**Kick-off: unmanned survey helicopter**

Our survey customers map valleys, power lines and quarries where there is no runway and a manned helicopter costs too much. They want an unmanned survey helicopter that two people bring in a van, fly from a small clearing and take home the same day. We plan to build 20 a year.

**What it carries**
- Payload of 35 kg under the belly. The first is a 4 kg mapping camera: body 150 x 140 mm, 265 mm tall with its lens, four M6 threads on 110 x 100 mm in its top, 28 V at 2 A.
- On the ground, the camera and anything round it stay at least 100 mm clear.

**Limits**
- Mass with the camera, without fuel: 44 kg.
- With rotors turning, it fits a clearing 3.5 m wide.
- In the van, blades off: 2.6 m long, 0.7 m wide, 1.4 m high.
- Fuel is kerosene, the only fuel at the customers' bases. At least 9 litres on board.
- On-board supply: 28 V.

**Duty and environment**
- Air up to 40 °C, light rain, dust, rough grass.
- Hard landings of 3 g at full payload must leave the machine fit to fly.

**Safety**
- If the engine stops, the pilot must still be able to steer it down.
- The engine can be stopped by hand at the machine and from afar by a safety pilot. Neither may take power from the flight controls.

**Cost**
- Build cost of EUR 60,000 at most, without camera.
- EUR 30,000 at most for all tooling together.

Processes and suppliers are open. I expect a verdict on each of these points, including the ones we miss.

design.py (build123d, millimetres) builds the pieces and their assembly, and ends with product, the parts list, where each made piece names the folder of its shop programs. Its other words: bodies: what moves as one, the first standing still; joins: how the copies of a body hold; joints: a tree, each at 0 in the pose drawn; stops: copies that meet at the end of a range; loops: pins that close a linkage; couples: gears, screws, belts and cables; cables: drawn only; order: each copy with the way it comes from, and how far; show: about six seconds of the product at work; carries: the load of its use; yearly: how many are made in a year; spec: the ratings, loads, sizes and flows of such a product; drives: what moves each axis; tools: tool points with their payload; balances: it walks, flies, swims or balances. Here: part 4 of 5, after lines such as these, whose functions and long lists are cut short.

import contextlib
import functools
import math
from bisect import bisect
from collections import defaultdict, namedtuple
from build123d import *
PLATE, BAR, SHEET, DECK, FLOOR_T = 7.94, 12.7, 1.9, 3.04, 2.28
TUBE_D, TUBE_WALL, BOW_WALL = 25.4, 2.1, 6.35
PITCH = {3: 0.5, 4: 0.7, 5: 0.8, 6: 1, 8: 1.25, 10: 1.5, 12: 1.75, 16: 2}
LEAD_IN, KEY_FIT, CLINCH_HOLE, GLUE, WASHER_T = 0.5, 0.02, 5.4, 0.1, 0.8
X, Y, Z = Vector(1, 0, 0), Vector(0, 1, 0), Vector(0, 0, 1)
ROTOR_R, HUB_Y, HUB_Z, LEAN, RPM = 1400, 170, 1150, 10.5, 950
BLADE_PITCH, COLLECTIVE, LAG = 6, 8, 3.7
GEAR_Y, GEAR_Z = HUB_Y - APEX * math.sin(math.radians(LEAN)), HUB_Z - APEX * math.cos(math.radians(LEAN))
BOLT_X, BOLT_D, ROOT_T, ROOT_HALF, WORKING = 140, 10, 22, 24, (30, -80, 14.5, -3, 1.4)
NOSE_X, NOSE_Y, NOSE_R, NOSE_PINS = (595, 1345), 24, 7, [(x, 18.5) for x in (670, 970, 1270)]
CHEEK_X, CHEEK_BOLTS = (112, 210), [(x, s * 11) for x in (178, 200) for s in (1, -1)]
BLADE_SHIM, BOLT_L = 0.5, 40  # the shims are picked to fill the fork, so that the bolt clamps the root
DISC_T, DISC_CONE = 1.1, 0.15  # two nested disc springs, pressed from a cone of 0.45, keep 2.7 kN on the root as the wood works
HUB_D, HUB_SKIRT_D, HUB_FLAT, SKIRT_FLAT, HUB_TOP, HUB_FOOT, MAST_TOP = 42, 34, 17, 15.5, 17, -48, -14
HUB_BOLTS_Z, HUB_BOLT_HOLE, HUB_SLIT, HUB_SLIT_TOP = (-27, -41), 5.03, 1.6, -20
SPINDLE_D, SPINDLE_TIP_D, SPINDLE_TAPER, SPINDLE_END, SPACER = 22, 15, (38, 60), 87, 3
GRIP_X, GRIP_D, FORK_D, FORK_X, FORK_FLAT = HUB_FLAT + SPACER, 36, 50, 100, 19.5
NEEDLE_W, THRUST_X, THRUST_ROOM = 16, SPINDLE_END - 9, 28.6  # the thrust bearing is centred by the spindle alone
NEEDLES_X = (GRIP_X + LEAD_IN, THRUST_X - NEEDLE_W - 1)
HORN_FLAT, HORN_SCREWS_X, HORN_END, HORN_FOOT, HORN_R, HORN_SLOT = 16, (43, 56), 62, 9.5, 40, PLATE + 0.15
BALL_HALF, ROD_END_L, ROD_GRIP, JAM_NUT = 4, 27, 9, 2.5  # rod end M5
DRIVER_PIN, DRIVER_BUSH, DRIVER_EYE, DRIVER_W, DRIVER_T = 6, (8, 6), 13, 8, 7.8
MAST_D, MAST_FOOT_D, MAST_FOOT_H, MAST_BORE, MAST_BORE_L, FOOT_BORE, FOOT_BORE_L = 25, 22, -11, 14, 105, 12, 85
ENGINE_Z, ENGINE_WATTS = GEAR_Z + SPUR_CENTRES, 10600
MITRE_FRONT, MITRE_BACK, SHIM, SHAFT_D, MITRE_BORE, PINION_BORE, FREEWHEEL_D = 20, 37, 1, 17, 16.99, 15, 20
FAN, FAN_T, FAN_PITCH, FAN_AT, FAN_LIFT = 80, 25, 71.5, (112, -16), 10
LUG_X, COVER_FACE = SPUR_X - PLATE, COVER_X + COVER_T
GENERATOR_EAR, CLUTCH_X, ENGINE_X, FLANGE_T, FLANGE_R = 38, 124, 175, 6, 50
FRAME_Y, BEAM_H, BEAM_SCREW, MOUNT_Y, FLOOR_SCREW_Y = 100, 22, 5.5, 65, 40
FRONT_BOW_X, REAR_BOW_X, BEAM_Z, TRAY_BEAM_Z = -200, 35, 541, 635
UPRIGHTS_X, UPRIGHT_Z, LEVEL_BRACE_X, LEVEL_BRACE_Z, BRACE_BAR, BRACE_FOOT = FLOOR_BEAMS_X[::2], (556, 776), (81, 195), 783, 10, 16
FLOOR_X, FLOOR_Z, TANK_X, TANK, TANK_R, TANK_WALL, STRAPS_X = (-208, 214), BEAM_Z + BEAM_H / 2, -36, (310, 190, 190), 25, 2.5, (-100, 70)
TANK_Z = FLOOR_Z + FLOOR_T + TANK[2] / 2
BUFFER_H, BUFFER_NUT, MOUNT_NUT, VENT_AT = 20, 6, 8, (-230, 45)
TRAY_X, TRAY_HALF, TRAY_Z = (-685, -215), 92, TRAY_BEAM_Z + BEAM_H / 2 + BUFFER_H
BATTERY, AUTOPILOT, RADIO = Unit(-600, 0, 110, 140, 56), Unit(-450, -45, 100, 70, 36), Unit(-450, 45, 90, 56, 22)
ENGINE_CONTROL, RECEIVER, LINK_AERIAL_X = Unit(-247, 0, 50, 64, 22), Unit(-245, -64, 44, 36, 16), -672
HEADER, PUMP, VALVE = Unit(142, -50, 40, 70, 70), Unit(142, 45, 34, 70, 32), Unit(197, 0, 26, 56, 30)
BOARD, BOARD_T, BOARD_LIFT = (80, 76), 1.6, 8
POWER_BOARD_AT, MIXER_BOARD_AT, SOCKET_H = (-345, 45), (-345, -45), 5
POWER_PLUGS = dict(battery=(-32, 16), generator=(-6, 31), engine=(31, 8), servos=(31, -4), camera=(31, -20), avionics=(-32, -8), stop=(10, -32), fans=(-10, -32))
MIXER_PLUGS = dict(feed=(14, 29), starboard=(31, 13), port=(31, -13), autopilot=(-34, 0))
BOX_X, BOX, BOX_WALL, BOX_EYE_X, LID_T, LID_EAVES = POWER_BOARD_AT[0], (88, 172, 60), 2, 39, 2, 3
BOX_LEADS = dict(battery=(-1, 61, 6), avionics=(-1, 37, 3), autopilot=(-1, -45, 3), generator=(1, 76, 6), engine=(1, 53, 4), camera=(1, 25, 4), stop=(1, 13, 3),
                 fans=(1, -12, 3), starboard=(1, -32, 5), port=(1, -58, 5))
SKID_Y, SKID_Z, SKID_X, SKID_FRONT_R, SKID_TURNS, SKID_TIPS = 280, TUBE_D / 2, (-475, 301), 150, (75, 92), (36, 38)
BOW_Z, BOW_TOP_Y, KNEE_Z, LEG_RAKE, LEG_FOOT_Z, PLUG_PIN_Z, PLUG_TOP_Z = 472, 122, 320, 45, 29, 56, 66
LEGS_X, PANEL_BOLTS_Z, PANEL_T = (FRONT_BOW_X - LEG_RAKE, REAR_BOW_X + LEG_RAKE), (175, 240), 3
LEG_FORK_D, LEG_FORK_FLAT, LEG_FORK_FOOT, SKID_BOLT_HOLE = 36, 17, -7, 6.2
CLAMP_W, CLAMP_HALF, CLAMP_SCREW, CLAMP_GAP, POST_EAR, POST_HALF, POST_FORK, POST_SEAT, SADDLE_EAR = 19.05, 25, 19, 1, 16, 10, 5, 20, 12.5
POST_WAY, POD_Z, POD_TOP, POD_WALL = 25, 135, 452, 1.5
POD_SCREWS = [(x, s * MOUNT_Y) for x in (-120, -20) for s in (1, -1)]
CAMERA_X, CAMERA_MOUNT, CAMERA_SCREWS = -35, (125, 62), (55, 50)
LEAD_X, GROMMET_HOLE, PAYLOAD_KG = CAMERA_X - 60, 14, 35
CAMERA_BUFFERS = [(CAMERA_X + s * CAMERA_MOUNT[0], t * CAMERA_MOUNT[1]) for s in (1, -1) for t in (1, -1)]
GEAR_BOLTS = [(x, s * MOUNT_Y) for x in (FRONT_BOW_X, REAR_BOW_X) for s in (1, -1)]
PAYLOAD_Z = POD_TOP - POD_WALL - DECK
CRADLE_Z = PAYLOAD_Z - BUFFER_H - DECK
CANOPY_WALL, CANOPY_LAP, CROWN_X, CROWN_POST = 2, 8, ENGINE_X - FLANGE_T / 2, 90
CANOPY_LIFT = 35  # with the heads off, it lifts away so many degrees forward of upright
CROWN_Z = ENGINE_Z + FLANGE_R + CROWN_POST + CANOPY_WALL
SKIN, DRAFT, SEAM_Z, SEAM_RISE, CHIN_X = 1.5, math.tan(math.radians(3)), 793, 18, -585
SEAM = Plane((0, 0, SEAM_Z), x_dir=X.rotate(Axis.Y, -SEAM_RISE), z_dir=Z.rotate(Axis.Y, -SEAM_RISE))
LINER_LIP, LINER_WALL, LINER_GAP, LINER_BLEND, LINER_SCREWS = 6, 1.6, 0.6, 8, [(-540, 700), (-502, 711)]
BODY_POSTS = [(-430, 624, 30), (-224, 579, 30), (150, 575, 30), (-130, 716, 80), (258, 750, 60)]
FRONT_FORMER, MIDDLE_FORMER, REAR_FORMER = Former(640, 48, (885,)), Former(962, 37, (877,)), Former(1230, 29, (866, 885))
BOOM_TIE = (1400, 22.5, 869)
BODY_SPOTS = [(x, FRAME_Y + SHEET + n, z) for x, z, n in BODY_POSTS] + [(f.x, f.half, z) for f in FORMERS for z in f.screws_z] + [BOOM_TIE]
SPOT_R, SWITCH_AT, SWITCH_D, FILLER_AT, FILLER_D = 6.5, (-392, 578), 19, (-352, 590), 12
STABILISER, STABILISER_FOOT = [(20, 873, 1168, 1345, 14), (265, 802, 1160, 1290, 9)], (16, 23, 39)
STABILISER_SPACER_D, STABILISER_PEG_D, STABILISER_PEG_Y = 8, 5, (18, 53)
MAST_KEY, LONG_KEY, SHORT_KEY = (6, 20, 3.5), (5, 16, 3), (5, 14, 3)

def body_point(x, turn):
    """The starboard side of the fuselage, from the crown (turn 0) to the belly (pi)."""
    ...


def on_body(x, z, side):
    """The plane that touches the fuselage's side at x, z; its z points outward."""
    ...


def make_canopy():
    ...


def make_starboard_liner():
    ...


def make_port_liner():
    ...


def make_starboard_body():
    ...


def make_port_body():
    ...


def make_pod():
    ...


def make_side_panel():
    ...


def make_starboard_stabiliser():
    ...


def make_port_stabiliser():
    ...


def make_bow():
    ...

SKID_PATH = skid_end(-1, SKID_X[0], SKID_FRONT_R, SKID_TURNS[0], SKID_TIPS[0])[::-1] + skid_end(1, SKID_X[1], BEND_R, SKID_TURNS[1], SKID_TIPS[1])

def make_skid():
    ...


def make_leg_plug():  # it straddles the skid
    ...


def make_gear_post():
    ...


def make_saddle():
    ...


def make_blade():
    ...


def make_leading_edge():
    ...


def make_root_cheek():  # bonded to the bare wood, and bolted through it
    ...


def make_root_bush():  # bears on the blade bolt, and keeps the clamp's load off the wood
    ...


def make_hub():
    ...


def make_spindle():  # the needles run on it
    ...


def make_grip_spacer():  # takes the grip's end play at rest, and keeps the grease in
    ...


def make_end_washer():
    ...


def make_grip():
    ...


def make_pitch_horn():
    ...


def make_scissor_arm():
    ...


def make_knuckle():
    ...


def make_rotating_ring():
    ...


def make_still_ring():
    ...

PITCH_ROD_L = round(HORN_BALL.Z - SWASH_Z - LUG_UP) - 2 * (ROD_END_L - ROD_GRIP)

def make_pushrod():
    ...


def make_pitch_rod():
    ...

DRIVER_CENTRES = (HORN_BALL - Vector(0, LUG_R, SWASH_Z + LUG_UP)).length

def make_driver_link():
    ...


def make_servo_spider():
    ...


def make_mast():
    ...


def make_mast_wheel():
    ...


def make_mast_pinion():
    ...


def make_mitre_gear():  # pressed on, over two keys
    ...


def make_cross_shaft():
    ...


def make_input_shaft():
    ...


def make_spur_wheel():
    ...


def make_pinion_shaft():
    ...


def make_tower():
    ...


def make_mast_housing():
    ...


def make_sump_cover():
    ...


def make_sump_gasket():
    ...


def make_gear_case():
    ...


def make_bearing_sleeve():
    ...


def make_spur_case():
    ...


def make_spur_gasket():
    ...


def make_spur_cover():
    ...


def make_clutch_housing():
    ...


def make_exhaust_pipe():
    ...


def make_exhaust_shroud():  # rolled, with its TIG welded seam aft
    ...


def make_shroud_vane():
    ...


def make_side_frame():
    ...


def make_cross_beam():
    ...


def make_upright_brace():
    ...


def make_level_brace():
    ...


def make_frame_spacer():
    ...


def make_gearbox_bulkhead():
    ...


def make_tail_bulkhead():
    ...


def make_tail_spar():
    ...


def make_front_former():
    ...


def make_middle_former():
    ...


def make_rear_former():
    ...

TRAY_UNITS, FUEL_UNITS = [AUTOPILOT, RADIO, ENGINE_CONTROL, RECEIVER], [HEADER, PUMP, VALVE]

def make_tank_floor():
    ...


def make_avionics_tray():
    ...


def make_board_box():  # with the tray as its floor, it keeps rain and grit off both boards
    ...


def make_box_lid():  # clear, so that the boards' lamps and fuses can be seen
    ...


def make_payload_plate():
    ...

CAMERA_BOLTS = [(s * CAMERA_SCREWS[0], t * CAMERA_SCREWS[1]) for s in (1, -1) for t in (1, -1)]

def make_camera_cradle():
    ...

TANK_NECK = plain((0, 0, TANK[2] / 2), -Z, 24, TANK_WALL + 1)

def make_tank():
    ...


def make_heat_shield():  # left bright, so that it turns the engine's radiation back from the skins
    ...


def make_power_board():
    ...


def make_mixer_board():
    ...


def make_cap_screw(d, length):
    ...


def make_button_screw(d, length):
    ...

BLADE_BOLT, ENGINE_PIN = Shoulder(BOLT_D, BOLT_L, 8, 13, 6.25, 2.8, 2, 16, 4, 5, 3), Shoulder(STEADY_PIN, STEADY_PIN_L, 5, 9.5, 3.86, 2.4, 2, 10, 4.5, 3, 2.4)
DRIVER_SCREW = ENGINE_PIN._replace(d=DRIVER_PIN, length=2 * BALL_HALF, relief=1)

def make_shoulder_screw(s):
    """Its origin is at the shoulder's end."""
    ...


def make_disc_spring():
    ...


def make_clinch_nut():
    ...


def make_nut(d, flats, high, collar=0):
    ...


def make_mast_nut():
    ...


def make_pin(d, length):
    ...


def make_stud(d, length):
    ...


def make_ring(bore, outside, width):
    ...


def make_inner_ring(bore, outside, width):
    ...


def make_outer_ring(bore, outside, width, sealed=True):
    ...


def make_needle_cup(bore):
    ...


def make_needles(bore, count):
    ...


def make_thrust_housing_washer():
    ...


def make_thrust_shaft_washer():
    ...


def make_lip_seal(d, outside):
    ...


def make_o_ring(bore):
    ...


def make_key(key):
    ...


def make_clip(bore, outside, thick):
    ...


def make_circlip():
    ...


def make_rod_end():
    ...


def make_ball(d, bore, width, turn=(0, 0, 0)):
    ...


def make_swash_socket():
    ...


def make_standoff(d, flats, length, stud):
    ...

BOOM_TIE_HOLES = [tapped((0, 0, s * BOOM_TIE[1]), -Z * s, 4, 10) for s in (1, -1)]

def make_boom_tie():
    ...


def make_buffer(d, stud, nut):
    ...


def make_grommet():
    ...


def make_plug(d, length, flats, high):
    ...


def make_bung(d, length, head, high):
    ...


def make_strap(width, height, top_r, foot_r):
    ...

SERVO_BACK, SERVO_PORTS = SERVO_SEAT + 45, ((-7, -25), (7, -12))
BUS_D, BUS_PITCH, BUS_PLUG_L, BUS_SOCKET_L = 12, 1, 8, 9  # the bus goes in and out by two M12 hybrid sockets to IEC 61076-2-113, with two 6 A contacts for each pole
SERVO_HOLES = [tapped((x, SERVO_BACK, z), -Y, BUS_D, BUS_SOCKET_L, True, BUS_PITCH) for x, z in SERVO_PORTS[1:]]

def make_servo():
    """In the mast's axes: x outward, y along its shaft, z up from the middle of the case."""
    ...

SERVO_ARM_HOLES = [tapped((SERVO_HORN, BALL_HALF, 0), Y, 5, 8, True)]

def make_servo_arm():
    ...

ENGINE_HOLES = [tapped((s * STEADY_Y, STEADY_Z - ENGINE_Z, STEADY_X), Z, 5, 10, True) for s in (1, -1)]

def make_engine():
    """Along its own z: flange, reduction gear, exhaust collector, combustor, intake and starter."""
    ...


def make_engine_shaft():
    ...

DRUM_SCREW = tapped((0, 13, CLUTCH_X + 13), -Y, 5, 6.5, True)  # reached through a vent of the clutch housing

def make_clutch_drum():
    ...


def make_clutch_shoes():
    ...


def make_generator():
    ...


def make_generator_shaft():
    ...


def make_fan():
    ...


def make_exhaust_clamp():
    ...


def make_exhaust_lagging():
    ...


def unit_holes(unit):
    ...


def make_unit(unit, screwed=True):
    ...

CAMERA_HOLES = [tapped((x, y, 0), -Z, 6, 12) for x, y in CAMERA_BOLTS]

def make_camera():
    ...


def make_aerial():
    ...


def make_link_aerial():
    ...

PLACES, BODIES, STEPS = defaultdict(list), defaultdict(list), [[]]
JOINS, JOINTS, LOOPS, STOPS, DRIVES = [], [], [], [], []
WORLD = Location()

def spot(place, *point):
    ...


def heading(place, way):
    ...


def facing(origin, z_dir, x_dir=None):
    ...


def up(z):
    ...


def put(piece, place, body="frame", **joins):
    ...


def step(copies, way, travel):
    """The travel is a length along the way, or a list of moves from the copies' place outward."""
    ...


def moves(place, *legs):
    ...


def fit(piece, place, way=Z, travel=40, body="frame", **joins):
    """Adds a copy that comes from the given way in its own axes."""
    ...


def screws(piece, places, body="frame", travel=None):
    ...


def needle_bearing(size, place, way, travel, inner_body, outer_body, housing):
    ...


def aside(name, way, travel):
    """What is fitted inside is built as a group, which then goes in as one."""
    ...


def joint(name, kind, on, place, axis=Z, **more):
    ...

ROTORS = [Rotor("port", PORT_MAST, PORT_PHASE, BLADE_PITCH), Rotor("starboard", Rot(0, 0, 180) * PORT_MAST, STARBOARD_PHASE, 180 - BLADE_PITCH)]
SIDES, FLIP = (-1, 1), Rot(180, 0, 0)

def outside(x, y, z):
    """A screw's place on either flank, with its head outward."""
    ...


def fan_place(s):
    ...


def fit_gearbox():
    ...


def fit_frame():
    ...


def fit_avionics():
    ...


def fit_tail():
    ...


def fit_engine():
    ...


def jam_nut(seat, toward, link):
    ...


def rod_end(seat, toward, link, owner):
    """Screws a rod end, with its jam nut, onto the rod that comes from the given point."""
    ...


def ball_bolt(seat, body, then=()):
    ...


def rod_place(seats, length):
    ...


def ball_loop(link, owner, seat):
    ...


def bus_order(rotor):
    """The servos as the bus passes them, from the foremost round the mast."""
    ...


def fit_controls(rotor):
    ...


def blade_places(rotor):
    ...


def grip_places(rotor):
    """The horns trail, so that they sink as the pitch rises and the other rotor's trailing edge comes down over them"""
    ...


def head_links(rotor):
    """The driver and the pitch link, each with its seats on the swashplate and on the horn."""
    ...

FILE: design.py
def fit_head(rotor):
    """The links go down through the canopy's opening into their rod ends, and the head follows."""
    side, head, body = rotor.side, rotor.mast * Rot(0, 0, rotor.phase), f"{rotor.side} rotor"
    (driver, foot, pivot), (link, low, high) = head_links(rotor)
    hanging = facing(pivot.position, heading(pivot, Z), foot.position - pivot.position)
    with aside(driver, heading(hanging, -X), 40):
        arm = fit("Driver link", hanging * up(-DRIVER_T / 2), body=driver)
        fit("Driver bush", hanging * up(-DRIVER_BUSH[1] / 2), Z, 10, driver, press=arm)
        fit("Stud M5x22", hanging * facing((DRIVER_CENTRES - ROD_END_L + ROD_GRIP, 0, 0), X), Z, 15, driver, glue=arm)  # thread locker
        jam_nut(foot, pivot.position, driver)
    rod = rod_place((low, high), PITCH_ROD_L)
    with aside(link, heading(rod, Z), 40):
        fit("Pitch rod", rod, body=link)
        jam_nut(low, high.position, link)
        rod_end(high, low.position, link, f"{side} grip 2")
    with aside(f"{side} head", heading(head, Z), 50):
        hub = fit("Hub", head, body=body)
        spindle = fit("Spindle", head * facing((0, 0, 0), X, Y), Z, 105, body, press=hub)
        for k, place in enumerate(grip_places(rotor), 1):
            name, span = f"{side} grip {k}", place * facing((0, 0, 0), X, Y)
            fit("Grip spacer", span * up(HUB_FLAT), Z, 75, body)
            with aside(name, heading(span, Z), 75):
                grip = fit("Grip", span, body=name)
                needle_bearing("HK1516", span * up(NEEDLES_X[1]), -Z, 60, body, name, grip)
                needle_bearing("HK2216", span * up(NEEDLES_X[0]), -Z, 20, body, name, grip)
                fit("Pitch horn", place * up(-PLATE / 2), Y, 10, name)
                screws("Cap screw M4x14", [span * facing((HORN_FLAT + HORN_FOOT, 0, z), X) for z in HORN_SCREWS_X], name)
            step([put("Thrust housing washer", span * up(THRUST_X), name), put("Thrust shaft washer", span * up(THRUST_X), body)], heading(span, Z), 100)
            fit("End washer", span * up(SPINDLE_END), Z, 80, body)
            fit("Cap screw M8x20", span * up(SPINDLE_END + 3), Z, 22, body, glue=spindle)
            joint(name, "hinge", body, span * up(THRUST_X))
    screws("Cap screw M5x40", [head * facing((-SKIRT_FLAT, 0, z), -X) for z in HUB_BOLTS_Z], body)
    screws("Lock nut M5", [head * facing((SKIRT_FLAT, 0, z), X) for z in HUB_BOLTS_Z], body, 10)
    fit("Driver screw", pivot * up(-BALL_HALF), Z, 19, f"{side} grip 1")
    ball_bolt(high, f"{side} grip 2")
    joint(driver, "hinge", f"{side} grip 1", pivot)
    ball_loop(driver, f"{side} cyclic", foot)
    joint(link, "ball", f"{side} cyclic", low)
    ball_loop(link, f"{side} grip 2", high)


def fit_blades(rotor):
    upright = WORLD if rotor.pitch < 90 else FLIP
    for k, blade in enumerate(blade_places(rotor), 1):
        name, grip = f"{rotor.side} blade {k}", f"{rotor.side} grip {k}"
        with aside(name, heading(blade, X), 65):
            core = fit("Blade", blade, body=name)
            fit("Leading edge", blade, Y, 20, name, glue=core)
            for x, y in NOSE_PINS:
                fit("Dowel 3x10", blade * Pos(x, y, -5), Z, 14, name, glue=core)
            bush = fit("Root bush", blade * Pos(BOLT_X, 0), Z, 30, name, glue=core)
            for turn in (WORLD, FLIP):
                fit("Root cheek", blade * turn * up(ROOT_T / 2), Z, 10, name, glue=core, press=bush)
            bolts = [blade * upright * Pos(x, y, ROOT_T / 2 + DECK) for x, y in CHEEK_BOLTS]
            screws("Button screw M4x35", bolts, name)
            screws("Lock nut M4", [place * up(-ROOT_T - 2 * DECK) * FLIP for place in bolts], name, 10)
            for turn in (WORLD, FLIP):
                shim = fit("Blade shim", blade * turn * Pos(BOLT_X, 0, ROOT_T / 2 + DECK), Z, 10, name)
        bolt = blade * Pos(BOLT_X, 0) * upright
        for n in range(2):
            fit("Disc spring", bolt * up(FORK_FLAT + n * DISC_T), Z, 10, grip)
        fit("Blade bolt", bolt * up(FORK_FLAT + 2 * DISC_T + DISC_CONE - BOLT_L), Z, 62, grip)
        fit("Washer M8", bolt * FLIP * up(FORK_FLAT), Z, 20, grip)
        fit("Lock nut M8", bolt * FLIP * up(FORK_FLAT + 1.6), Z, 20, grip)
        fork = next(copy for copy in BODIES[grip] if copy.startswith("Grip-"))
        joint(name, "hinge", grip, blade * Pos(BOLT_X, 0), range=[-LAG, LAG], holds_by=[fork, shim])
        STOPS.extend({"joint": name, "at": s * LAG, "between": [core, fork]} for s in SIDES)


def washered(washer, screw, places):
    screws(washer, places, travel=10)
    screws(screw, [place * up(WASHER_T) for place in places])


def fit_lower_body():
    for x, z, length in BODY_POSTS:
        for place in outside(x, FRAME_Y + SHEET, z):
            fit(f"Standoff M4x{length}", place, Z, 8)
    with aside("port body", [0, -1, 0], 190):
        fit("Port body", SEAM.location)
        for piece, nut, at in (("Stop switch", "Panel nut M19", SWITCH_AT), ("Fuel coupling", "Panel nut M12", FILLER_AT)):
            place = on_body(*at, -1).location
            fit(piece, place, Z, 30)
            fit(nut, place * FLIP * up(SKIN + 0.2), Z, 25)
    with aside("starboard body", [0, 1, 0], 190):
        half = fit("Starboard body", SEAM.location)
        fit("Grommet", Pos(body_point(LEAD_X, math.pi)) * FLIP, Y, 20, snap=half)
        fit("Boom tie", facing((BOOM_TIE[0], 0, BOOM_TIE[2]), Y), -Z, 30)
        screws("Button screw M4x8", outside(BOOM_TIE[0], BOOM_TIE[1] + SKIN, BOOM_TIE[2])[1:])
    screws("Button screw M4x8", outside(BOOM_TIE[0], BOOM_TIE[1] + SKIN, BOOM_TIE[2])[:1])
    washered("Nylon washer M4", "Button screw M4x10", [p for x, y, z in BODY_SPOTS[:-1] if x != REAR_FORMER.x for p in outside(x, y + SKIN, z)])
    peg_z, screw_z = REAR_FORMER.screws_z
    for k, (piece, s) in enumerate(zip(("Port stabiliser", "Starboard stabiliser"), SIDES)):
        with aside(piece.lower(), [0, s, 0], 20):
            wing = fit(piece, WORLD)
            fit("Spacer M4x10", outside(REAR_FORMER.x, REAR_FORMER.half, screw_z)[k], -Z, 15, glue=wing)
            fit("Dowel 5x35", outside(REAR_FORMER.x, STABILISER_PEG_Y[0], peg_z)[k], -Z, 30, glue=wing)
    washered("Washer M4", "Cap screw M4x20", outside(REAR_FORMER.x, STABILISER_FOOT[2], screw_z))


def fit_landing_gear():
    clamps, bows = [facing((x, y - CLAMP_W / 2, BOW_Z), Y, -X) for x, y in GEAR_BOLTS], {}
    posts = [fit("Gear post", clamp, -Y, 20) for clamp in clamps]
    screws("Cap screw M6x50", [Pos(x, y, BOW_Z + POST_SEAT) * FLIP for x, y in GEAR_BOLTS], travel=75)
    with aside("landing gear", [0, 0, -1], 20):
        for s in SIDES:
            with aside(f"skid {s + 1}", [0, s, 0], 10):
                skid = fit("Skid", Pos(0, s * SKID_Y, SKID_Z))
                for end, before in ((SKID_PATH[0], SKID_PATH[1]), (SKID_PATH[-1], SKID_PATH[-2])):
                    fit("Tube plug", Pos(0, s * SKID_Y, SKID_Z) * facing(end, Vector(end) - Vector(before[:3])), Z, 16, press=skid)
                for x in LEGS_X:
                    fit("Leg plug", Pos(x, s * SKID_Y, SKID_Z), Z, 25)
                    bolt = facing((x, s * (SKID_Y + LEG_FORK_FLAT), SKID_Z), Y * s)
                    screws("Button screw M6x45", [bolt])
                    fit("Lock nut M6", bolt * up(-2 * LEG_FORK_FLAT) * FLIP, Z, 15)
        for place, x in zip((Pos(FRONT_BOW_X, 0), Pos(REAR_BOW_X, 0) * Rot(0, 0, 180)), LEGS_X):
            bow = bows[round(place.position.X)] = fit("Bow", place, Z, 45)
            for s in SIDES:
                fit("Dowel 4x24", facing((x - 12, s * SKID_Y, PLUG_PIN_Z), X), Z, 28, press=bow)
        for s in SIDES:
            fit("Side panel", facing((0, s * (SKID_Y + TUBE_D / 2 + PANEL_T / 2) + PANEL_T / 2, 0), -Y, X), -Z * s, 10)
        bolts = [p for x in LEGS_X for z in PANEL_BOLTS_Z for p in outside(x, SKID_Y + TUBE_D / 2 + PANEL_T, z)]
        screws("Button screw M4x35", bolts)
        for place in bolts:
            fit("Lock nut M4", place * up(-PANEL_T - TUBE_D) * FLIP, Z, 10)
    for (x, y), clamp, post in zip(GEAR_BOLTS, clamps, posts):
        JOINS.extend([half, bows[x], "clamp"] for half in (post, fit("Saddle", clamp, -Y, 20)))
        screws("Cap screw M5x25", [Pos(x + s * CLAMP_SCREW, y, BOW_Z - SADDLE_EAR) * FLIP for s in SIDES])


def fit_payload():
    with aside("pod", None, moves(WORLD, -Z * 20, -X * 900)):
        fit("Payload plate", up(PAYLOAD_Z))
        for x, y in CAMERA_BUFFERS:
            fit("Camera mount", Pos(x, y, PAYLOAD_Z - BUFFER_H), -Z, 10)
        screws("Button screw M6x10", [Pos(x, y, PAYLOAD_Z + DECK) for x, y in CAMERA_BUFFERS])
        pod = fit("Pod", WORLD, Z, 325)
        washered("Nylon washer M4", "Button screw M4x6", [Pos(x, y, POD_TOP) for x, y in POD_SCREWS])
        fit("Grommet", Pos(LEAD_X, 0, POD_TOP), Z, 10, snap=pod)
    screws("Cap screw M6x10", [Pos(x, y, PAYLOAD_Z) * FLIP for x, y in GEAR_BOLTS])
    with aside("camera", [0, 0, -1], 440):
        fit("Camera", Pos(CAMERA_X, 0, CRADLE_Z))
        fit("Camera cradle", Pos(CAMERA_X, 0, CRADLE_Z), Z, 10)
        screws("Cap screw M6x12", [Pos(CAMERA_X + x, y, CRADLE_Z + DECK) for x, y in CAMERA_BOLTS])
    for x, y in CAMERA_BUFFERS:
        fit("Lock nut M6", Pos(x, y, CRADLE_Z) * FLIP, Z, 20)


def fit_canopy():
    fit(f"Standoff M4x{CROWN_POST}", Pos(CROWN_X, 0, ENGINE_Z + FLANGE_R), Z, 8)
    step([put("Canopy", WORLD)], None, moves(WORLD, Z.rotate(Axis.Y, -CANOPY_LIFT) * 98, Vector(-150, 0, 50), Z * 500))
    washered("Nylon washer M4", "Button screw M4x10", [Pos(CROWN_X, 0, CROWN_Z)])
    for piece, s in zip(("Port liner", "Starboard liner"), SIDES):
        fit(piece, WORLD, Y * s, 110)
    washered("Nylon washer M4", "Button screw M4x8", [p for x, z in LINER_SCREWS for p in outside(x, FRAME_Y + SHEET + LINER_WALL, z)])


fit_frame()
fit_avionics()
fit_gearbox()
fit_tail()
fit_engine()
for one in ROTORS:
    fit_controls(one)
fit_landing_gear()
fit_payload()
fit_lower_body()
fit_canopy()
for one in ROTORS:
    fit_head(one)
for one in ROTORS[::-1]:
    fit_blades(one)


def copies(piece, shape):
    return [place * shape for place in PLACES[piece]]


if __name__ == "__main__":
    assembly = Compound(children=[
        *copies("Side frame", make_side_frame()),  # Side frame
        *copies("Cross beam", make_cross_beam()),  # Cross beam
        *copies("Frame spacer", make_frame_spacer()),  # Frame spacer
        *copies("Tail bulkhead", make_tail_bulkhead()),  # Tail bulkhead
        *copies("Upright brace", make_upright_brace()),  # Upright brace
        *copies("Level brace", make_level_brace()),  # Level brace
        *copies("Tank floor", make_tank_floor()),  # Tank floor
        *copies("Header tank", make_unit(HEADER)),  # Header tank
        *copies("Fuel pump", make_unit(PUMP)),  # Fuel pump
        *copies("Fuel valve", make_unit(VALVE)),  # Fuel valve
        *copies("Tank", make_tank()),  # Tank
        *copies("Tank bung", make_bung(TANK_NECK.d + 1, 12, 34, 8)),  # Tank bung
        *copies("Tank strap", make_strap(TANK[1], TANK[2] + FLOOR_T, TANK_R, 0)),  # Tank strap
        *copies("Buffer", make_buffer(20, 18, BUFFER_NUT)),  # Buffer
        *copies("Avionics tray", make_avionics_tray()),  # Avionics tray
        *copies("Autopilot", make_unit(AUTOPILOT)),  # Autopilot
        *copies("Radio", make_unit(RADIO)),  # Radio
        *copies("Engine controller", make_unit(ENGINE_CONTROL)),  # Engine controller
        *copies("Receiver", make_unit(RECEIVER)),  # Receiver
        *copies("Link aerial", make_link_aerial()),  # Link aerial
        *copies("Power board", make_power_board()),  # Power board
        *copies("Mixer board", make_mixer_board()),  # Mixer board
        *copies("Board box", make_board_box()),  # Board box
        *copies("Box lid", make_box_lid()),  # Box lid
        *copies("Battery", make_unit(BATTERY, screwed=False)),  # Battery
        *copies("Battery strap", make_strap(BATTERY.width, BATTERY.height + DECK, 0, 0)),  # Battery strap
        *copies("Gear case", make_gear_case()),  # Gear case
        *copies("Cross shaft", make_cross_shaft()),  # Cross shaft
        *copies("Mitre gear", make_mitre_gear()),  # Mitre gear
        *copies("Bearing sleeve", make_bearing_sleeve()),  # Bearing sleeve
        *copies("Mast pinion", make_mast_pinion()),  # Mast pinion
        *copies("Breather", make_plug(12, 6, 17, 12)),  # Breather
        *copies("Speed sensor", make_plug(6, 6.5, 10, 16)),  # Speed sensor
        *copies("Oil sensor", make_plug(6, 6.5, 10, 12)),  # Oil sensor
        *copies("Sight glass", make_plug(16, 6, 22, 7)),  # Sight glass
        *copies("Tower", make_tower()),  # Tower
        *copies("Mast seal", make_lip_seal(MAST_D, 40)),  # Mast seal
        *copies("Mast", make_mast()),  # Mast
        *copies("Mast housing", make_mast_housing()),  # Mast housing
        *copies("Servo spider", make_servo_spider()),  # Servo spider
        *copies("Mast wheel", make_mast_wheel()),  # Mast wheel
        *copies("Mast nut", make_mast_nut()),  # Mast nut
        *copies("Sump gasket", make_sump_gasket()),  # Sump gasket
        *copies("Sump cover", make_sump_cover()),  # Sump cover
        *copies("Drain plug", make_plug(6, 7, 10, 4)),  # Drain plug
        *copies("Gearbox bulkhead", make_gearbox_bulkhead()),  # Gearbox bulkhead
        *copies("Spur case", make_spur_case()),  # Spur case
        *copies("Input bearing inner ring", make_inner_ring(20, 42, 12)),  # Input bearing inner ring
        *copies("Input bearing outer ring", make_outer_ring(20, 42, 12, sealed=False)),  # Input bearing outer ring
        *copies("Input shaft", make_input_shaft()),  # Input shaft
        *copies("Spur wheel", make_spur_wheel()),  # Spur wheel
        *copies("Freewheel inner ring", make_inner_ring(20, 47, 14)),  # Freewheel inner ring
        *copies("Freewheel outer ring", make_outer_ring(20, 47, 14)),  # Freewheel outer ring
        *copies("Pinion shaft", make_pinion_shaft()),  # Pinion shaft
        *copies("Spur gasket", make_spur_gasket()),  # Spur gasket
        *copies("Spur cover", make_spur_cover()),  # Spur cover
        *copies("Pinion seal", make_lip_seal(15, 26)),  # Pinion seal
        *copies("Generator", make_generator()),  # Generator
        *copies("Generator shaft", make_generator_shaft()),  # Generator shaft
        *copies("Clutch housing", make_clutch_housing()),  # Clutch housing
        *copies("Clutch drum", make_clutch_drum()),  # Clutch drum
        *copies("Clutch shoes", make_clutch_shoes()),  # Clutch shoes
        *copies("Fan", make_fan()),  # Fan
        *copies("Tail spar", make_tail_spar()),  # Tail spar
        *copies("Front former", make_front_former()),  # Front former
        *copies("Middle former", make_middle_former()),  # Middle former
        *copies("Rear former", make_rear_former()),  # Rear former
        *copies("Aerial", make_aerial()),  # Aerial
        *copies("Engine", make_engine()),  # Engine
        *copies("Engine shaft", make_engine_shaft()),  # Engine shaft
        *copies("Engine pin", make_shoulder_screw(ENGINE_PIN)),  # Engine pin
        *copies("Exhaust clamp", make_exhaust_clamp()),  # Exhaust clamp
        *copies("Heat shield", make_heat_shield()),  # Heat shield
        *copies("Exhaust pipe", make_exhaust_pipe()),  # Exhaust pipe
        *copies("Shroud vane", make_shroud_vane()),  # Shroud vane
        *copies("Exhaust shroud", make_exhaust_shroud()),  # Exhaust shroud
        *copies("Exhaust lagging", make_exhaust_lagging()),  # Exhaust lagging
        *copies("Servo", make_servo()),  # Servo
        *copies("Servo arm", make_servo_arm()),  # Servo arm
        *copies("Bus terminator", make_bung(BUS_D, BUS_PLUG_L, 15, 28)),  # Bus terminator
        *copies("Still ring", make_still_ring()),  # Still ring
        *copies("Swash bearing inner ring", make_inner_ring(50, 65, 7)),  # Swash bearing inner ring
        *copies("Swash bearing outer ring", make_outer_ring(50, 65, 7)),  # Swash bearing outer ring
        *copies("Rotating ring", make_rotating_ring()),  # Rotating ring
        *copies("Swash socket", make_swash_socket()),  # Swash socket
        *copies("Swash ball", make_ball(35.5, MAST_D, 20)),  # Swash ball
        *copies("Pushrod", make_pushrod()),  # Pushrod
        *copies("Rod end", make_rod_end()),  # Rod end
        *copies("Rod end ball", make_ball(11.11, 5, 8, (90, 0, 0))),  # Rod end ball
        *copies("Knuckle", make_knuckle()),  # Knuckle
        *copies("Scissor arm", make_scissor_arm()),  # Scissor arm
        *copies("Hub", make_hub()),  # Hub
        *copies("Spindle", make_spindle()),  # Spindle
        *copies("Grip spacer", make_grip_spacer()),  # Grip spacer
        *copies("Grip", make_grip()),  # Grip
        *copies("Pitch horn", make_pitch_horn()),  # Pitch horn
        *copies("Thrust housing washer", make_thrust_housing_washer()),  # Thrust housing washer
        *copies("Thrust shaft washer", make_thrust_shaft_washer()),  # Thrust shaft washer
        *copies("End washer", make_end_washer()),  # End washer
        *copies("Driver link", make_driver_link()),  # Driver link
        *copies("Driver bush", make_ring(DRIVER_PIN + 0.02, *DRIVER_BUSH)),  # Driver bush
        *copies("Driver screw", make_shoulder_screw(DRIVER_SCREW)),  # Driver screw
        *copies("Pitch rod", make_pitch_rod()),  # Pitch rod
        *copies("Gear post", make_gear_post()),  # Gear post
        *copies("Skid", make_skid()),  # Skid
        *copies("Tube plug", make_bung(TUBE_D - 2 * TUBE_WALL + 0.08, 14, TUBE_D, 4)),  # Tube plug
        *copies("Leg plug", make_leg_plug()),  # Leg plug
        *copies("Bow", make_bow()),  # Bow
        *copies("Side panel", make_side_panel()),  # Side panel
        *copies("Saddle", make_saddle()),  # Saddle
        *copies("Payload plate", make_payload_plate()),  # Payload plate
        *copies("Camera mount", make_buffer(25, 12, MOUNT_NUT)),  # Camera mount
        *copies("Pod", make_pod()),  # Pod
        *copies("Grommet", make_grommet()),  # Grommet
        *copies("Camera", make_camera()),  # Camera
        *copies("Camera cradle", make_camera_cradle()),  # Camera cradle
        *copies("Port body", make_port_body()),  # Port body
        *copies("Stop switch", make_bung(SWITCH_D, 22, 22, 3)),  # Stop switch
        *copies("Fuel coupling", make_bung(FILLER_D, 18, 16, 6)),  # Fuel coupling
        *copies("Starboard body", make_starboard_body()),  # Starboard body

        *copies("Boom tie", make_boom_tie()),  # Boom tie
        *copies("Port stabiliser", make_port_stabiliser()),  # Port stabiliser
        *copies("Starboard stabiliser", make_starboard_stabiliser()),  # Starboard stabiliser
        *copies("Canopy", make_canopy()),  # Canopy
        *copies("Port liner", make_port_liner()),  # Port liner
        *copies("Starboard liner", make_starboard_liner()),  # Starboard liner
        *copies("Blade", make_blade()),  # Blade
        *copies("Leading edge", make_leading_edge()),  # Leading edge
        *copies("Root bush", make_root_bush()),  # Root bush
        *copies("Root cheek", make_root_cheek()),  # Root cheek
        *copies("Blade shim", make_ring(BOLT_D + 0.1, 32, BLADE_SHIM)),  # Blade shim
        *copies("Disc spring", make_disc_spring()),  # Disc spring
        *copies("Blade bolt", make_shoulder_screw(BLADE_BOLT)),  # Blade bolt
        *copies("6203 inner ring", make_inner_ring(17, 40, 12)),  # 6203 inner ring
        *copies("6203 outer ring", make_outer_ring(17, 40, 12, sealed=False)),  # 6203 outer ring
        *copies("6303 inner ring", make_inner_ring(17, 47, 14)),  # 6303 inner ring
        *copies("6303 outer ring", make_outer_ring(17, 47, 14, sealed=False)),  # 6303 outer ring
        *copies("6005 inner ring", make_inner_ring(25, 47, 12)),  # 6005 inner ring
        *copies("6005 outer ring", make_outer_ring(25, 47, 12, sealed=False)),  # 6005 outer ring
        *copies("6005-2RS inner ring", make_inner_ring(25, 47, 12)),  # 6005-2RS inner ring
        *copies("6005-2RS outer ring", make_outer_ring(25, 47, 12)),  # 6005-2RS outer ring
        *copies("6902 inner ring", make_inner_ring(15, 28, 7)),  # 6902 inner ring
        *copies("6902 outer ring", make_outer_ring(15, 28, 7, sealed=False)),  # 6902 outer ring
        *copies("HK1516 cup", make_needle_cup(SPINDLE_TIP_D)),  # HK1516 cup
        *copies("HK1516 needles", make_needles(SPINDLE_TIP_D, 20)),  # HK1516 needles
        *copies("HK2216 cup", make_needle_cup(SPINDLE_D)),  # HK2216 cup
        *copies("HK2216 needles", make_needles(SPINDLE_D, 29)),  # HK2216 needles
        *copies("Button screw M3x6", make_button_screw(3, 6)),  # Button screw M3x6
        *copies("Button screw M4x6", make_button_screw(4, 6)),  # Button screw M4x6
        *copies("Button screw M4x8", make_button_screw(4, 8)),  # Button screw M4x8
        *copies("Button screw M4x10", make_button_screw(4, 10)),  # Button screw M4x10
        *copies("Button screw M4x30", make_button_screw(4, 30)),  # Button screw M4x30
        *copies("Button screw M4x35", make_button_screw(4, 35)),  # Button screw M4x35
        *copies("Button screw M5x12", make_button_screw(5, 12)),  # Button screw M5x12
        *copies("Button screw M6x8", make_button_screw(6, 8)),  # Button screw M6x8
        *copies("Button screw M6x10", make_button_screw(6, 10)),  # Button screw M6x10
        *copies("Button screw M6x45", make_button_screw(6, 45)),  # Button screw M6x45
        *copies("Cap screw M4x10", make_cap_screw(4, 10)),  # Cap screw M4x10
        *copies("Cap screw M4x12", make_cap_screw(4, 12)),  # Cap screw M4x12
        *copies("Cap screw M4x14", make_cap_screw(4, 14)),  # Cap screw M4x14
        *copies("Cap screw M4x16", make_cap_screw(4, 16)),  # Cap screw M4x16
        *copies("Cap screw M4x20", make_cap_screw(4, 20)),  # Cap screw M4x20
        *copies("Cap screw M5x16", make_cap_screw(5, 16)),  # Cap screw M5x16
        *copies("Cap screw M5x20", make_cap_screw(5, 20)),  # Cap screw M5x20
        *copies("Cap screw M5x25", make_cap_screw(5, 25)),  # Cap screw M5x25
        *copies("Cap screw M5x40", make_cap_screw(5, 40)),  # Cap screw M5x40
        *copies("Cap screw M6x10", make_cap_screw(6, 10)),  # Cap screw M6x10
        *copies("Cap screw M6x12", make_cap_screw(6, 12)),  # Cap screw M6x12
        *copies("Cap screw M6x16", make_cap_screw(6, 16)),  # Cap screw M6x16
        *copies("Cap screw M6x50", make_cap_screw(6, 50)),  # Cap screw M6x50
        *copies("Cap screw M8x20", make_cap_screw(8, 20)),  # Cap screw M8x20
        *copies("Circlip 20", make_circlip()),  # Circlip 20
        *copies("Clinch nut M4", make_clinch_nut()),  # Clinch nut M4
        *copies("Dowel 3x10", make_pin(3, 10)),  # Dowel 3x10
        *copies("Dowel 4x16", make_pin(4, 16)),  # Dowel 4x16
        *copies("Dowel 4x24", make_pin(4, 24)),  # Dowel 4x24
        *copies("Dowel 5x35", make_pin(5, 35)),  # Dowel 5x35
        *copies("Hex bolt M5x12", make_plug(5, 12, 8, 3.5)),  # Hex bolt M5x12
        *copies("Key 5x14", make_key(SHORT_KEY)),  # Key 5x14
        *copies("Key 5x16", make_key(LONG_KEY)),  # Key 5x16
        *copies("Key 6x20", make_key(MAST_KEY)),  # Key 6x20
        *copies("Large washer M6", make_ring(6.4, 20, 1.5)),  # Large washer M6
        *copies("Lock nut M4", make_nut(4, 7, 3.2, 1.8)),  # Lock nut M4
        *copies("Lock nut M5", make_nut(5, 8, 4.7, 1.5)),  # Lock nut M5
        *copies("Lock nut M6", make_nut(6, 10, 5.2, 2)),  # Lock nut M6
        *copies("Lock nut M8", make_nut(8, 13, 6.8, 2.4)),  # Lock nut M8
        *copies("Nylon washer M4", make_ring(4.3, 9, WASHER_T)),  # Nylon washer M4
        *copies("O-ring 47", make_o_ring(47)),  # O-ring 47
        *copies("O-ring 51", make_o_ring(51)),  # O-ring 51
        *copies("O-ring 63", make_o_ring(63)),  # O-ring 63
        *copies("Panel nut M12", make_nut(12, 15, 2.5)),  # Panel nut M12
        *copies("Panel nut M19", make_nut(19, 22, 2.5)),  # Panel nut M19
        *copies("Retaining ring 50", make_clip(48.5, 53, 1.1)),  # Retaining ring 50
        *copies("Retaining ring 65", make_clip(62, 67, 1.1)),  # Retaining ring 65
        *copies("Sealing screw M5x25", make_button_screw(5, 25)),  # Sealing screw M5x25
        *copies("Set screw M4x30", make_stud(4, 30)),  # Set screw M4x30
        *copies("Set screw M5x6", make_stud(5, 6)),  # Set screw M5x6
        *copies("Shim 15", make_ring(15.1, 21, SHIM)),  # Shim 15
        *copies("Shim 17", make_ring(17.1, 24, SHIM)),  # Shim 17
        *copies("Shim 20", make_ring(20.1, 28, SHIM)),  # Shim 20
        *copies("Spacer M4x10", make_ring(4.3, STABILISER_SPACER_D, 10)),  # Spacer M4x10
        *copies("Standoff M3x8", make_standoff(3, 5.5, 8, 6)),  # Standoff M3x8
        *copies("Standoff M4x10", make_standoff(4, 7, 10, 6)),  # Standoff M4x10
        *copies("Standoff M4x30", make_standoff(4, 7, 30, 6)),  # Standoff M4x30
        *copies("Standoff M4x60", make_standoff(4, 7, 60, 6)),  # Standoff M4x60
        *copies("Standoff M4x80", make_standoff(4, 7, 80, 6)),  # Standoff M4x80
        *copies("Standoff M4x90", make_standoff(4, 7, 90, 6)),  # Standoff M4x90
        *copies("Stud M5x22", make_stud(5, 22)),  # Stud M5x22
        *copies("Thin nut M5", make_nut(5, 8, JAM_NUT)),  # Thin nut M5
        *copies("Washer M4", make_ring(4.3, 9, WASHER_T)),  # Washer M4
        *copies("Washer M8", make_ring(8.4, 16, 1.6)),  # Washer M8
    ])


def thread(male, d, start, end, pitch=None):
    return {"male": male, "d": d, "pitch": pitch or PITCH[d], "from": list(start), "to": list(end)}


def tapped_holes(holes):
    return [thread(False, h.d, h.at, h.at + h.along * h.depth, h.pitch) for h in holes]


def stud(d, length, pitch=None):
    return [thread(True, d, (0, 0, 0), (0, 0, -length), pitch)]


def shoulder_thread(s):
    return [thread(True, s.thread, (0, 0, -s.neck_l), (0, 0, -s.thread_l))]


def bore(d, start, end, pitch=None):
    return [thread(False, d, (0, 0, start), (0, 0, end), pitch)]


def unit(name, material, finish, grams, **more):
    return {"bought": name, "material": material, "finish": finish, "grams": grams, **more}


ALLOY, STRONG_ALLOY, GEAR_STEEL, SHAFT_STEEL = "aluminium 6061-T6", "aluminium 7075-T6", "case-hardening steel 16MnCr5", "alloy steel 42CrMo4"
BLACK, WHITE, ANODISED = "#17171a paint", "white paint", "black anodised aluminium"
MADE = [("PA6", WHITE, ["Canopy"]),
        ("ABS", "#3a3a40 plastic", ["Port liner", "Starboard liner"]),
        ("ABS", "white plastic", ["Pod", "Side panel", "Port stabiliser", "Starboard stabiliser"]),
        ("ABS", "#17171a plastic", ["Port body", "Starboard body"]),
        ("ABS", "black plastic", ["Board box"]),
        ("PC", "clear", ["Box lid"]),
        ("spruce", WHITE, ["Blade"]),
        ("brass C360", WHITE, ["Leading edge"]),
        ("phosphor bronze", "bronze", ["Root bush"]),
        ("acetal (POM)", "black plastic", ["Grip spacer"]),
        (ALLOY, BLACK, ["Bow", "Skid"]),
        (ALLOY, ANODISED, ["Leg plug", "Side frame"]),
        (STRONG_ALLOY, ANODISED, ["Hub", "Grip", "Pitch horn", "Driver link", "Scissor arm", "Knuckle", "Rotating ring", "Still ring", "Servo spider", "Gear post", "Saddle"]),
        (STRONG_ALLOY, WHITE, ["Root cheek"]),
        (STRONG_ALLOY, "aluminium", ["Payload plate", "Camera cradle"]),
        (ALLOY, "aluminium", ["Tower", "Mast housing", "Sump cover", "Gear case", "Bearing sleeve", "Spur case", "Spur cover", "Clutch housing", "Cross beam", "Frame spacer", "Gearbox bulkhead",
                              "Upright brace", "Level brace", "Tail bulkhead", "Tail spar", "Front former", "Middle former", "Rear former", "Tank floor", "Avionics tray"]),
        (SHAFT_STEEL, "blackened steel", ["Mast", "End washer"]),
        (SHAFT_STEEL, "steel", ["Cross shaft", "Input shaft"]),
        (GEAR_STEEL, "steel", ["Mast wheel", "Mast pinion", "Mitre gear", "Spur wheel", "Pinion shaft", "Spindle"]),
        ("stainless steel 303", "stainless steel", ["Pushrod", "Pitch rod"]),
        ("stainless steel 304", "stainless steel", ["Exhaust pipe"]),
        ("aluminium 5052-H32", "aluminium", ["Heat shield"]),
        ("rubber NBR", "black rubber", ["Sump gasket", "Spur gasket"]),
        ("HDPE", "#e8e4d4 plastic", ["Tank"]),
        ("FR4", "green", ["Power board", "Mixer board"]),
        ("stainless steel 304", BLACK, ["Exhaust shroud"]),
        ("stainless steel 304", "stainless steel", ["Shroud vane"])]
PIECES = {name: {"folder": name.lower().replace(" ", "_"), "material": material, "finish": finish} for material, finish, names in MADE for name in names}
PIECES["Canopy"]["inside"] = "#17171a plastic"  # it is moulded black, and painted outside
PIECES["Exhaust shroud"]["inside"] = "stainless steel"  # silicone paint for 600 C on the 60 mm that show; the rest stays bright, and radiates little

STANDARDS = {"Cap screw": "ISO4762", "Button screw": "ISO7380", "Set screw": "ISO4026", "Lock nut": "ISO10511", "Thin nut": "ISO4035", "Dowel": "ISO2338", "Stud": "ROD",
             "Hex bolt": "ISO4017", "Washer": "ISO7089", "Nylon washer": "NYLON", "Clinch nut": "CLINCH"}
for name in PLACES:
    kind, size = name.rpartition(" ")[::2]
    if kind in STANDARDS:
        PIECES[name] = {"bought": f"{STANDARDS[kind]} {size}"}
    elif kind == "O-ring":
        PIECES[name] = {"bought": f"ORING {size}x1.5", "material": "rubber FKM"}
    elif kind == "Key":
        w, length = map(int, size.split("x"))
        PIECES[name] = unit(f"parallel key DIN6885 A {w} x {w} x {length}, steel C45", "steel C45", "steel", round(0.0073 * w * w * length, 1))
    elif kind == "Standoff":
        d, length = map(int, size[1:].split("x"))
        PIECES[name] = unit(f"male-female hexagon standoff M{d} x {length} + 6, aluminium", ALLOY, "aluminium", round(0.007 * d * d * length, 1), threads=stud(d, 6) + bore(d, length, max(length - 12, 1)))

BALL_BEARINGS = {"6005": ("open ball bearing 6005 C3, 25 x 47 x 12", 78), "6005-2RS": ("sealed and greased ball bearing 6005-2RS C3, 25 x 47 x 12", 80),
                 "6203": ("open ball bearing 6203 C3, 17 x 40 x 12", 65), "6303": ("open ball bearing 6303 C3, 17 x 47 x 14", 115),
                 "6902": ("open ball bearing 6902 C3, 15 x 28 x 7", 16), "Input bearing": ("open ball bearing 6004 C3, 20 x 42 x 12", 69)}
for name, (sold_as, grams) in BALL_BEARINGS.items():
    for part, share in (("inner", 0.35), ("outer", 0.65)):
        PIECES[f"{name} {part} ring"] = unit(sold_as, "bearing steel", "steel", round(share * grams, 1))
for name, sizes, cup, needles in (("HK1516", "15 x 21 x 16", 8.25, 6.75), ("HK2216", "22 x 28 x 16", 11.55, 9.45)):  # packed with grease
    for part, grams in (("cup", cup), ("needles", needles)):
        PIECES[f"{name} {part}"] = unit(f"drawn cup needle bearing {name}, {sizes}", "bearing steel", "steel", grams)

ROD_END, THRUST, SWASH_BEARING = "PTFE-lined ball joint with M5 female shank, bore 5, eye 16, tilts 13 degrees, 5.3 kN", "axial ball bearing 51102 (15 x 28 x 9), caged", "thin section ball bearing 61810-2RS, 50 x 65 x 7"
SWASH_PIVOT, FREEWHEEL, CLUTCH = "spherical plain bearing 25 x 42 x 20 with a self-lubricating plastic ball, bore E10 for a sliding shaft", "sprag freewheel bearing CSK20, 20 x 47 x 14, 50 N m", "centrifugal clutch, drum 60, 25 N m, engages at 3000 rpm"
TURBINE, GENERATOR, SERVO = "turboshaft engine: kerosene gas turbine motor 10.6 kW, 6400 rpm at its output, with starter", "brushless generator 28 V DC 500 W at 2850 rpm, with rectifier and regulator, sealed flange", "brushless CAN bus servo actuator 28 V 2.5 A, 6 N m, 0.12 s per 60 degrees"
PIECES |= {
    "Rod end": unit(ROD_END, "zinc steel", "zinc steel", 12.2, threads=bore(5, -ROD_END_L, 11 - ROD_END_L)),
    "Rod end ball": unit(ROD_END, "bearing steel", "chrome", 3.8),
    "Thrust housing washer": unit(THRUST, "bearing steel", "steel", 14),
    "Thrust shaft washer": unit(THRUST, "bearing steel", "steel", 9),
    "Swash bearing inner ring": unit(SWASH_BEARING, "bearing steel", "steel", 20),
    "Swash bearing outer ring": unit(SWASH_BEARING, "bearing steel", "steel", 32),
    "Swash socket": unit(SWASH_PIVOT, "PA6-GF30", "black plastic", 10),
    "Swash ball": unit(SWASH_PIVOT, "acetal (POM)", "#d8c56a plastic", 9),
    "Freewheel inner ring": unit(FREEWHEEL, "bearing steel", "steel", 38),
    "Freewheel outer ring": unit(FREEWHEEL, "bearing steel", "steel", 72),
    "Clutch drum": unit(CLUTCH, "steel C45", "steel", 190, threads=tapped_holes([DRUM_SCREW])),
    "Clutch shoes": unit(CLUTCH, "steel C45", "steel", 260),
    "Engine": unit(TURBINE, "stainless steel 304", "stainless steel", 3530, threads=tapped_holes(ENGINE_HOLES)),
    "Engine shaft": unit(TURBINE, SHAFT_STEEL, "steel", 70),
    "Generator": unit(GENERATOR, ALLOY, "dark grey paint", 470),
    "Generator shaft": unit(GENERATOR, SHAFT_STEEL, "steel", 12),
    "Servo": unit(SERVO, ALLOY, BLACK, 160, threads=tapped_holes(SERVO_HOLES)),
    "Servo arm": unit(SERVO, STRONG_ALLOY, "aluminium", 8, threads=tapped_holes(SERVO_ARM_HOLES)),
    "Retaining ring 50": unit("spiral retaining ring for a 50 shaft, groove 48.5 x 1.15", "spring steel", "steel", 3, flexible=True),
    "Retaining ring 65": unit("spiral retaining ring for a 65 bore, groove 67 x 1.15", "spring steel", "steel", 4, flexible=True),
    "Circlip 20": unit("shaft circlip DIN 471 20 x 1.2, groove 19 x 1.3", "spring steel", "blackened steel", 1.3),
    "Shim 15": unit("shim ring DIN 988 15 x 21 x 1", "spring steel", "steel", 1.3),
    "Shim 17": unit("shim ring DIN 988 17 x 24 x 1", "spring steel", "steel", 1.8),
    "Shim 20": unit("shim ring DIN 988 20 x 28 x 1", "spring steel", "steel", 2.4),
    "Blade shim": unit("stainless shim washer 10 x 32, from a set of 0.2 to 0.8", "stainless steel 304", "stainless steel", 2.9),
    "Blade bolt": unit("low head shoulder screw 10 x 40, M8, 10.9", SHAFT_STEEL, "blackened steel", 34, threads=shoulder_thread(BLADE_BOLT)),
    "Driver screw": unit("shoulder screw 6 x 8, M5, 12.9", SHAFT_STEEL, "blackened steel", 5.5, threads=shoulder_thread(DRIVER_SCREW)),
    "Driver bush": unit("PTFE-lined wrapped plain bush 6 x 8 x 6, ISO 3547", "phosphor bronze", "bronze", 1.1),
    "Disc spring": unit("disc spring A 20 to DIN 2093, drawn pressed by 0.3 to 1350 N", "spring steel", "blackened steel", 2),
    "Engine pin": unit("shoulder screw 6 x 12, M5, ISO 7379, 12.9", SHAFT_STEEL, "blackened steel", 6.4, threads=shoulder_thread(ENGINE_PIN)),
    "Spacer M4x10": unit("aluminium round spacer M4 x 10, plain, outside 8", ALLOY, "aluminium", 1),
    "Boom tie": unit("hexagon standoff M4 x 45, female-female, 7 across flats, aluminium", ALLOY, "aluminium", 4.5, threads=tapped_holes(BOOM_TIE_HOLES)),
    "Large washer M6": unit("large or penny washer M6, 20 x 1.5, zinc steel", "zinc steel", "zinc steel", 3.3),
    "Mast nut": unit("slotted shaft nut GUK M20x1 with nylon locking insert, 32 x 9.6", "steel C45", "steel", 26, threads=bore(20, 0, 6.5, 1)),
    "Mast seal": unit("rotary shaft seal 25 x 40 x 7, type A, fkm", "rubber FKM", "black rubber", 8),
    "Pinion seal": unit("rotary shaft seal 15 x 26 x 7, type A, fkm", "rubber FKM", "black rubber", 4),
    "Sealing screw M5x25": unit("button head socket sealing screw M5x25, with an O-ring under its head", "stainless steel 304", "stainless steel", 4, threads=stud(5, 25)),
    "Drain plug": unit("magnetic drain plug M6 with bonded seal", "zinc steel", "zinc steel", 4, threads=stud(6, 7)),
    "Breather": unit("filler and breather plug M12x1.5 with bonded seal", ALLOY, "aluminium", 8, threads=stud(12, 6, 1.5)),
    "Sight glass": unit("oil sight glass M16x1.5 with seal", ALLOY, "aluminium", 8, threads=stud(16, 6, 1.5)),
    "Oil sensor": unit("oil temperature sensor Pt1000, M6x0.75 with bonded seal", "stainless steel 303", "stainless steel", 8, threads=stud(6, 6.5, 0.75)),
    "Fan": unit("sealed axial fan 80 x 80 x 25, 28 V 0.3 A, 110 m3/h", "PBT-GF30", "black plastic", 90),
    "Bus terminator": unit("CAN bus terminator 120 ohm, M12x1 screw plug", "brass C360", "chrome", 15, threads=stud(BUS_D, BUS_PLUG_L, BUS_PITCH)),
    "Speed sensor": unit("Hall gear-tooth speed sensor M6x0.75 with bonded seal, 5 V 10 mA", "stainless steel 303", "stainless steel", 10, threads=stud(6, 6.5, 0.75)),
    "Exhaust clamp": unit("stainless lap-joint band clamp 38 to 41, 22 wide", "stainless steel 304", "stainless steel", 31),
    "Buffer": unit("rubber buffer mount 20 x 20 M6, stud 18 mm and tapped hole", "rubber NR", "black rubber", 20, threads=stud(6, 18) + bore(6, BUFFER_H, BUFFER_H - BUFFER_NUT)),
    "Camera mount": unit("fail-safe vibration isolator 25 x 20 M6 with interlocked plates, for 300 N hanging", "rubber CR", "black rubber", 32, threads=stud(6, 12) + bore(6, BUFFER_H, BUFFER_H - MOUNT_NUT)),
    "Grommet": unit("push-in grommet with a tapered lip for a 14 mm hole, bore 10, 1.5 mm panel", "rubber EPDM", "black rubber", 1.1, flexible=True),
    "Exhaust lagging": unit("knitted basalt exhaust sleeve with silica felt, bore 37, wall 5.5, 750 C", "fabric", "black fabric", 31, flexible=True),
    "Tube plug": unit("tube end plug for round tube 25.4 x 2.1", "LDPE", "black plastic", 4),
    "Tank bung": unit("expanding fuel tank bung for a 24 hole, with clunk pick-up, filler and vent", "rubber NBR", "black rubber", 45),
    "Tank strap": unit("webbing strap 25 with cam buckle, 0.8 m", "fabric", "black fabric", 45, flexible=True),
    "Battery strap": unit("webbing strap 25 with cam buckle, 0.5 m", "fabric", "black fabric", 30, flexible=True),
    "Header tank": unit("header tank 0.15 l with air trap and filter", "HDPE", "#e8e4d4 plastic", 90, threads=tapped_holes(unit_holes(HEADER))),
    "Fuel pump": unit("kerosene gear pump 12 V 2 A", ALLOY, "aluminium", 160, threads=tapped_holes(unit_holes(PUMP))),
    "Fuel valve": unit("normally closed solenoid fuel valve 12 V 0.3 A", ALLOY, "aluminium", 60, threads=tapped_holes(unit_holes(VALVE))),
    "Autopilot": unit("helicopter autopilot 9 to 36 V 0.3 A with inertial unit, barometer and satellite receiver", ALLOY, "#b0281e paint", 260, threads=tapped_holes(unit_holes(AUTOPILOT))),
    "Radio": unit("data link radio 9 to 36 V 0.4 A", ALLOY, "dark grey paint", 120, threads=tapped_holes(unit_holes(RADIO))),
    "Link aerial": unit("data link aerial 2.4 GHz with an M6x0.75 bulkhead coaxial socket", "ABS", "black plastic", 14, threads=stud(6, 8, 0.75)),
    "Receiver": unit("safety pilot's receiver 9 to 36 V 0.1 A, with wire aerials and a 1 A engine-cut contact", "ABS", "dark grey plastic", 30, threads=tapped_holes(unit_holes(RECEIVER))),
    "Engine controller": unit("turbine controller 28 V 10 A for starter, igniter, pump and valve", ALLOY, BLACK, 110, threads=tapped_holes(unit_holes(ENGINE_CONTROL))),
    "Battery": unit("lithium iron phosphate battery 25.6 V 4.5 Ah with protection, charge control and thermistor", "ABS", "#24457a plastic", 1350),
    "Stop switch": unit("panel push button 19 mm, latching, raised, 5 A", "stainless steel 303", "stainless steel", 25, threads=stud(19, 14, 1)),
    "Panel nut M19": unit("hex lock nut M19x1, 22 across flats, 2.5 high", "brass C360", "chrome", 3, threads=bore(19, 0, 2.5, 1)),
    "Fuel coupling": unit("self-sealing bulkhead fuel coupling M12x1", "brass C360", "chrome", 20, threads=stud(12, 14, 1)),
    "Panel nut M12": unit("hex lock nut M12x1, 15 across flats, 2.5 high", "brass C360", "chrome", 2, threads=bore(12, 0, 2.5, 1)),
    "Aerial": unit("satellite aerial with magnetometer on an M5 stalk, 5 V 40 mA", "ABS", "black plastic", 45, threads=stud(5, 10)),
    "Camera": unit("medium format mapping camera with 50 mm lens, 28 V 2 A", ALLOY, "dark grey paint", 4000, threads=tapped_holes(CAMERA_HOLES)),
}

# One engine turns both masts. Its drive is listed at the port mast with the whole torque, of which each mast takes half
# It is what is left at the masts after the generator at full load and three gear meshes.
GENERATOR_DRAW, MESH_EFFICIENCY = 600, 0.98
MAST_TORQUE = math.floor((ENGINE_WATTS * MESH_EFFICIENCY - GENERATOR_DRAW) * MESH_EFFICIENCY ** 2 / (RPM * math.pi / 30))
DRIVES.append({"joint": "port rotor", "by": ["Engine-1", "Engine shaft-1"], "rated": MAST_TORQUE, "peak": MAST_TORQUE, "speed": 6 * RPM})


Lead = namedtuple("Lead", "at way")


def cable(d, start, first, *rest, finish="black rubber"):
    """From a start and its direction, through points or leads with a direction of their own, to an end and its direction."""
    stops = [Lead(start, first), *(p if isinstance(p, Lead) else Lead(p, None) for p in rest[:-2]), Lead(*rest[-2:])]
    points = [Vector(stop.at) for stop in stops]
    ways = [Vector(way) if way is not None else (points[k + 1] - points[k]).normalized() + (points[k] - points[k - 1]).normalized() for k, (_, way) in enumerate(stops)]
    return {"d": d, "finish": finish, "through": [["frame", [round(v, 2) for v in p], heading(WORLD, way)] for p, way in zip(points, ways)]}


def hop(d, a, b, top, **more):
    """A lead that arches from one socket to another."""
    middle = (a + b) / 2
    return cable(d, a, Z, (middle.X, middle.Y, top), b, -Z, **more)


def socket(box, y=0):
    deck = FLOOR_Z + FLOOR_T if box in FUEL_UNITS else TRAY_Z + DECK
    return Vector(box.x + box.length / 2 - 9, box.y + y, deck + box.height + SOCKET_H)


def boxed(name, *rest):
    """A lead from its plug on a board, out by its notch in the box, and on."""
    end, y, d = BOX_LEADS[name]
    plug, notch = (POWER | MIXER)[name], Vector(BOX_X + end * (BOX[0] + BOX_WALL) / 2, y, TRAY_Z + DECK + BOX[2] - d / 2 - 0.2)
    bend = max(abs(notch.X - plug.X) - 14, 16)
    rise = [Lead(Vector(notch.X - end * bend, plug.Y, notch.Z - bend), Z)] * (bend < 20)
    return cable(d, plug, Z, *rise, Lead(notch, X * end), *rest)


def servo_chain(rotor, *run):
    """The bus from the mixer to the foremost servo, and on round the mast to the terminator."""
    order, ((in_x, z), (out_x, out_z)) = bus_order(rotor), SERVO_PORTS
    chain = [boxed(rotor.side, *run, spot(order[0], in_x, SERVO_BACK + 30, z - 2), spot(order[0], in_x, SERVO_BACK, z), heading(order[0], -Y))]
    for here, there in zip(order, order[1:]):
        chain.append(cable(5, spot(here, out_x, SERVO_BACK - BUS_SOCKET_L, out_z), heading(here, Y), Lead(spot(here, out_x, SERVO_BACK, out_z), heading(here, Y)),
                           Lead(spot(here, -16, SERVO_BACK + 22, out_z), heading(here, -X)), spot(here, -95, SERVO_BACK + 14, z),
                           Lead(spot(there, 12, SERVO_BACK + 20, z), heading(there, -X)), spot(there, in_x, SERVO_BACK, z), heading(there, -Y)))
    return chain


BOARD_TOP, DUCT_Z, BUNG_Z, HOSE = TRAY_Z + DECK + BOARD_LIFT + BOARD_T, 772, TANK_Z + TANK[2] / 2 + 4, "#d8c56a plastic"
POWER, MIXER = ({name: Vector(at[0] + x, at[1] + y, BOARD_TOP) for name, (x, y) in plugs.items()} for at, plugs in ((POWER_BOARD_AT, POWER_PLUGS), (MIXER_BOARD_AT, MIXER_PLUGS)))
FAN_LEADS = [spot(fan_place(s), -s * FAN / 2, 0, FAN_T / 2) for s in SIDES]
SWITCH_BACK, FILLER_BACK = on_body(*SWITCH_AT, -1).offset(-22), on_body(*FILLER_AT, -1).offset(-18)


def duct(y, end, z=DUCT_Z):
    """The straight run aft over the tank, under the level braces and through both gearbox bulkheads."""
    return Lead((UPRIGHTS_X[0], y, z), X), Lead((end, y, z), X)


# 28 V bus: the generator (500 W, 18 A), backed by the battery (25.6 V, 4.5 Ah), each through its fuse on the power board; 8 A in flight, 25 A at a start.
#   The battery's plug, which a hand reaches with a cheek's liner taken out and the rotors at rest, is the master switch. Plugs with different jobs don't fit each other's sockets.
#   engine rail, 10 A: through a relay and a 15 A fuse, to the engine controller, which feeds the starter, igniter, exhaust probe, fuel pump (12 V 2 A) and fuel valve (12 V 0.3 A).
#     The relay is held in through the safety pilot's receiver and the stop switch, in series. Either drops it: the pump stops and the valve shuts. The servos stay powered, for autorotation.
#   servo rail, 20 A with all stalled: through the mixer board, a 10 A fuse and a CAN bus lead to each rotor's four servos (2.5 A peak each, with their own drivers and position sensors).
#     The mixer lies in the middle of the bus, and a 120 ohm terminator closes each end.
#   avionics, 1 A: the autopilot, which feeds the radio with its aerial, the receiver, the satellite aerial (5 V), the rotor speed sensor (5 V) and the oil temperature sensor,
#     and commands the mixer board and the engine controller.
#   gearbox fans, 2 x 0.3 A: through a 1 A fuse, always on.
#   payload, 2 A: the camera.
# Fuel: coupling, tank (10 l, vented through the belly), header tank, pump, valve, engine. The ties and sleeves that bind leads and hoses to the frame are left out
CABLES = [boxed("battery", (-430, 60, 734), (-480, 54, 756), (-530, 47, 756), socket(BATTERY, 45), -Z),
          boxed("generator", (-275, 66, 733), (-240, 28, 762), *duct(13, 140), Lead((160, 6, 772), X), Lead((184, 0, 796), Z), Lead((184, 0, 815), Z), (COVER_FACE + 46, 0, GEAR_Z - 18), -X),
          boxed("engine", (-262, 40, 728), (-238, 25, 716), socket(ENGINE_CONTROL, 22), -Z), hop(5, POWER["servos"], MIXER["feed"], 705),
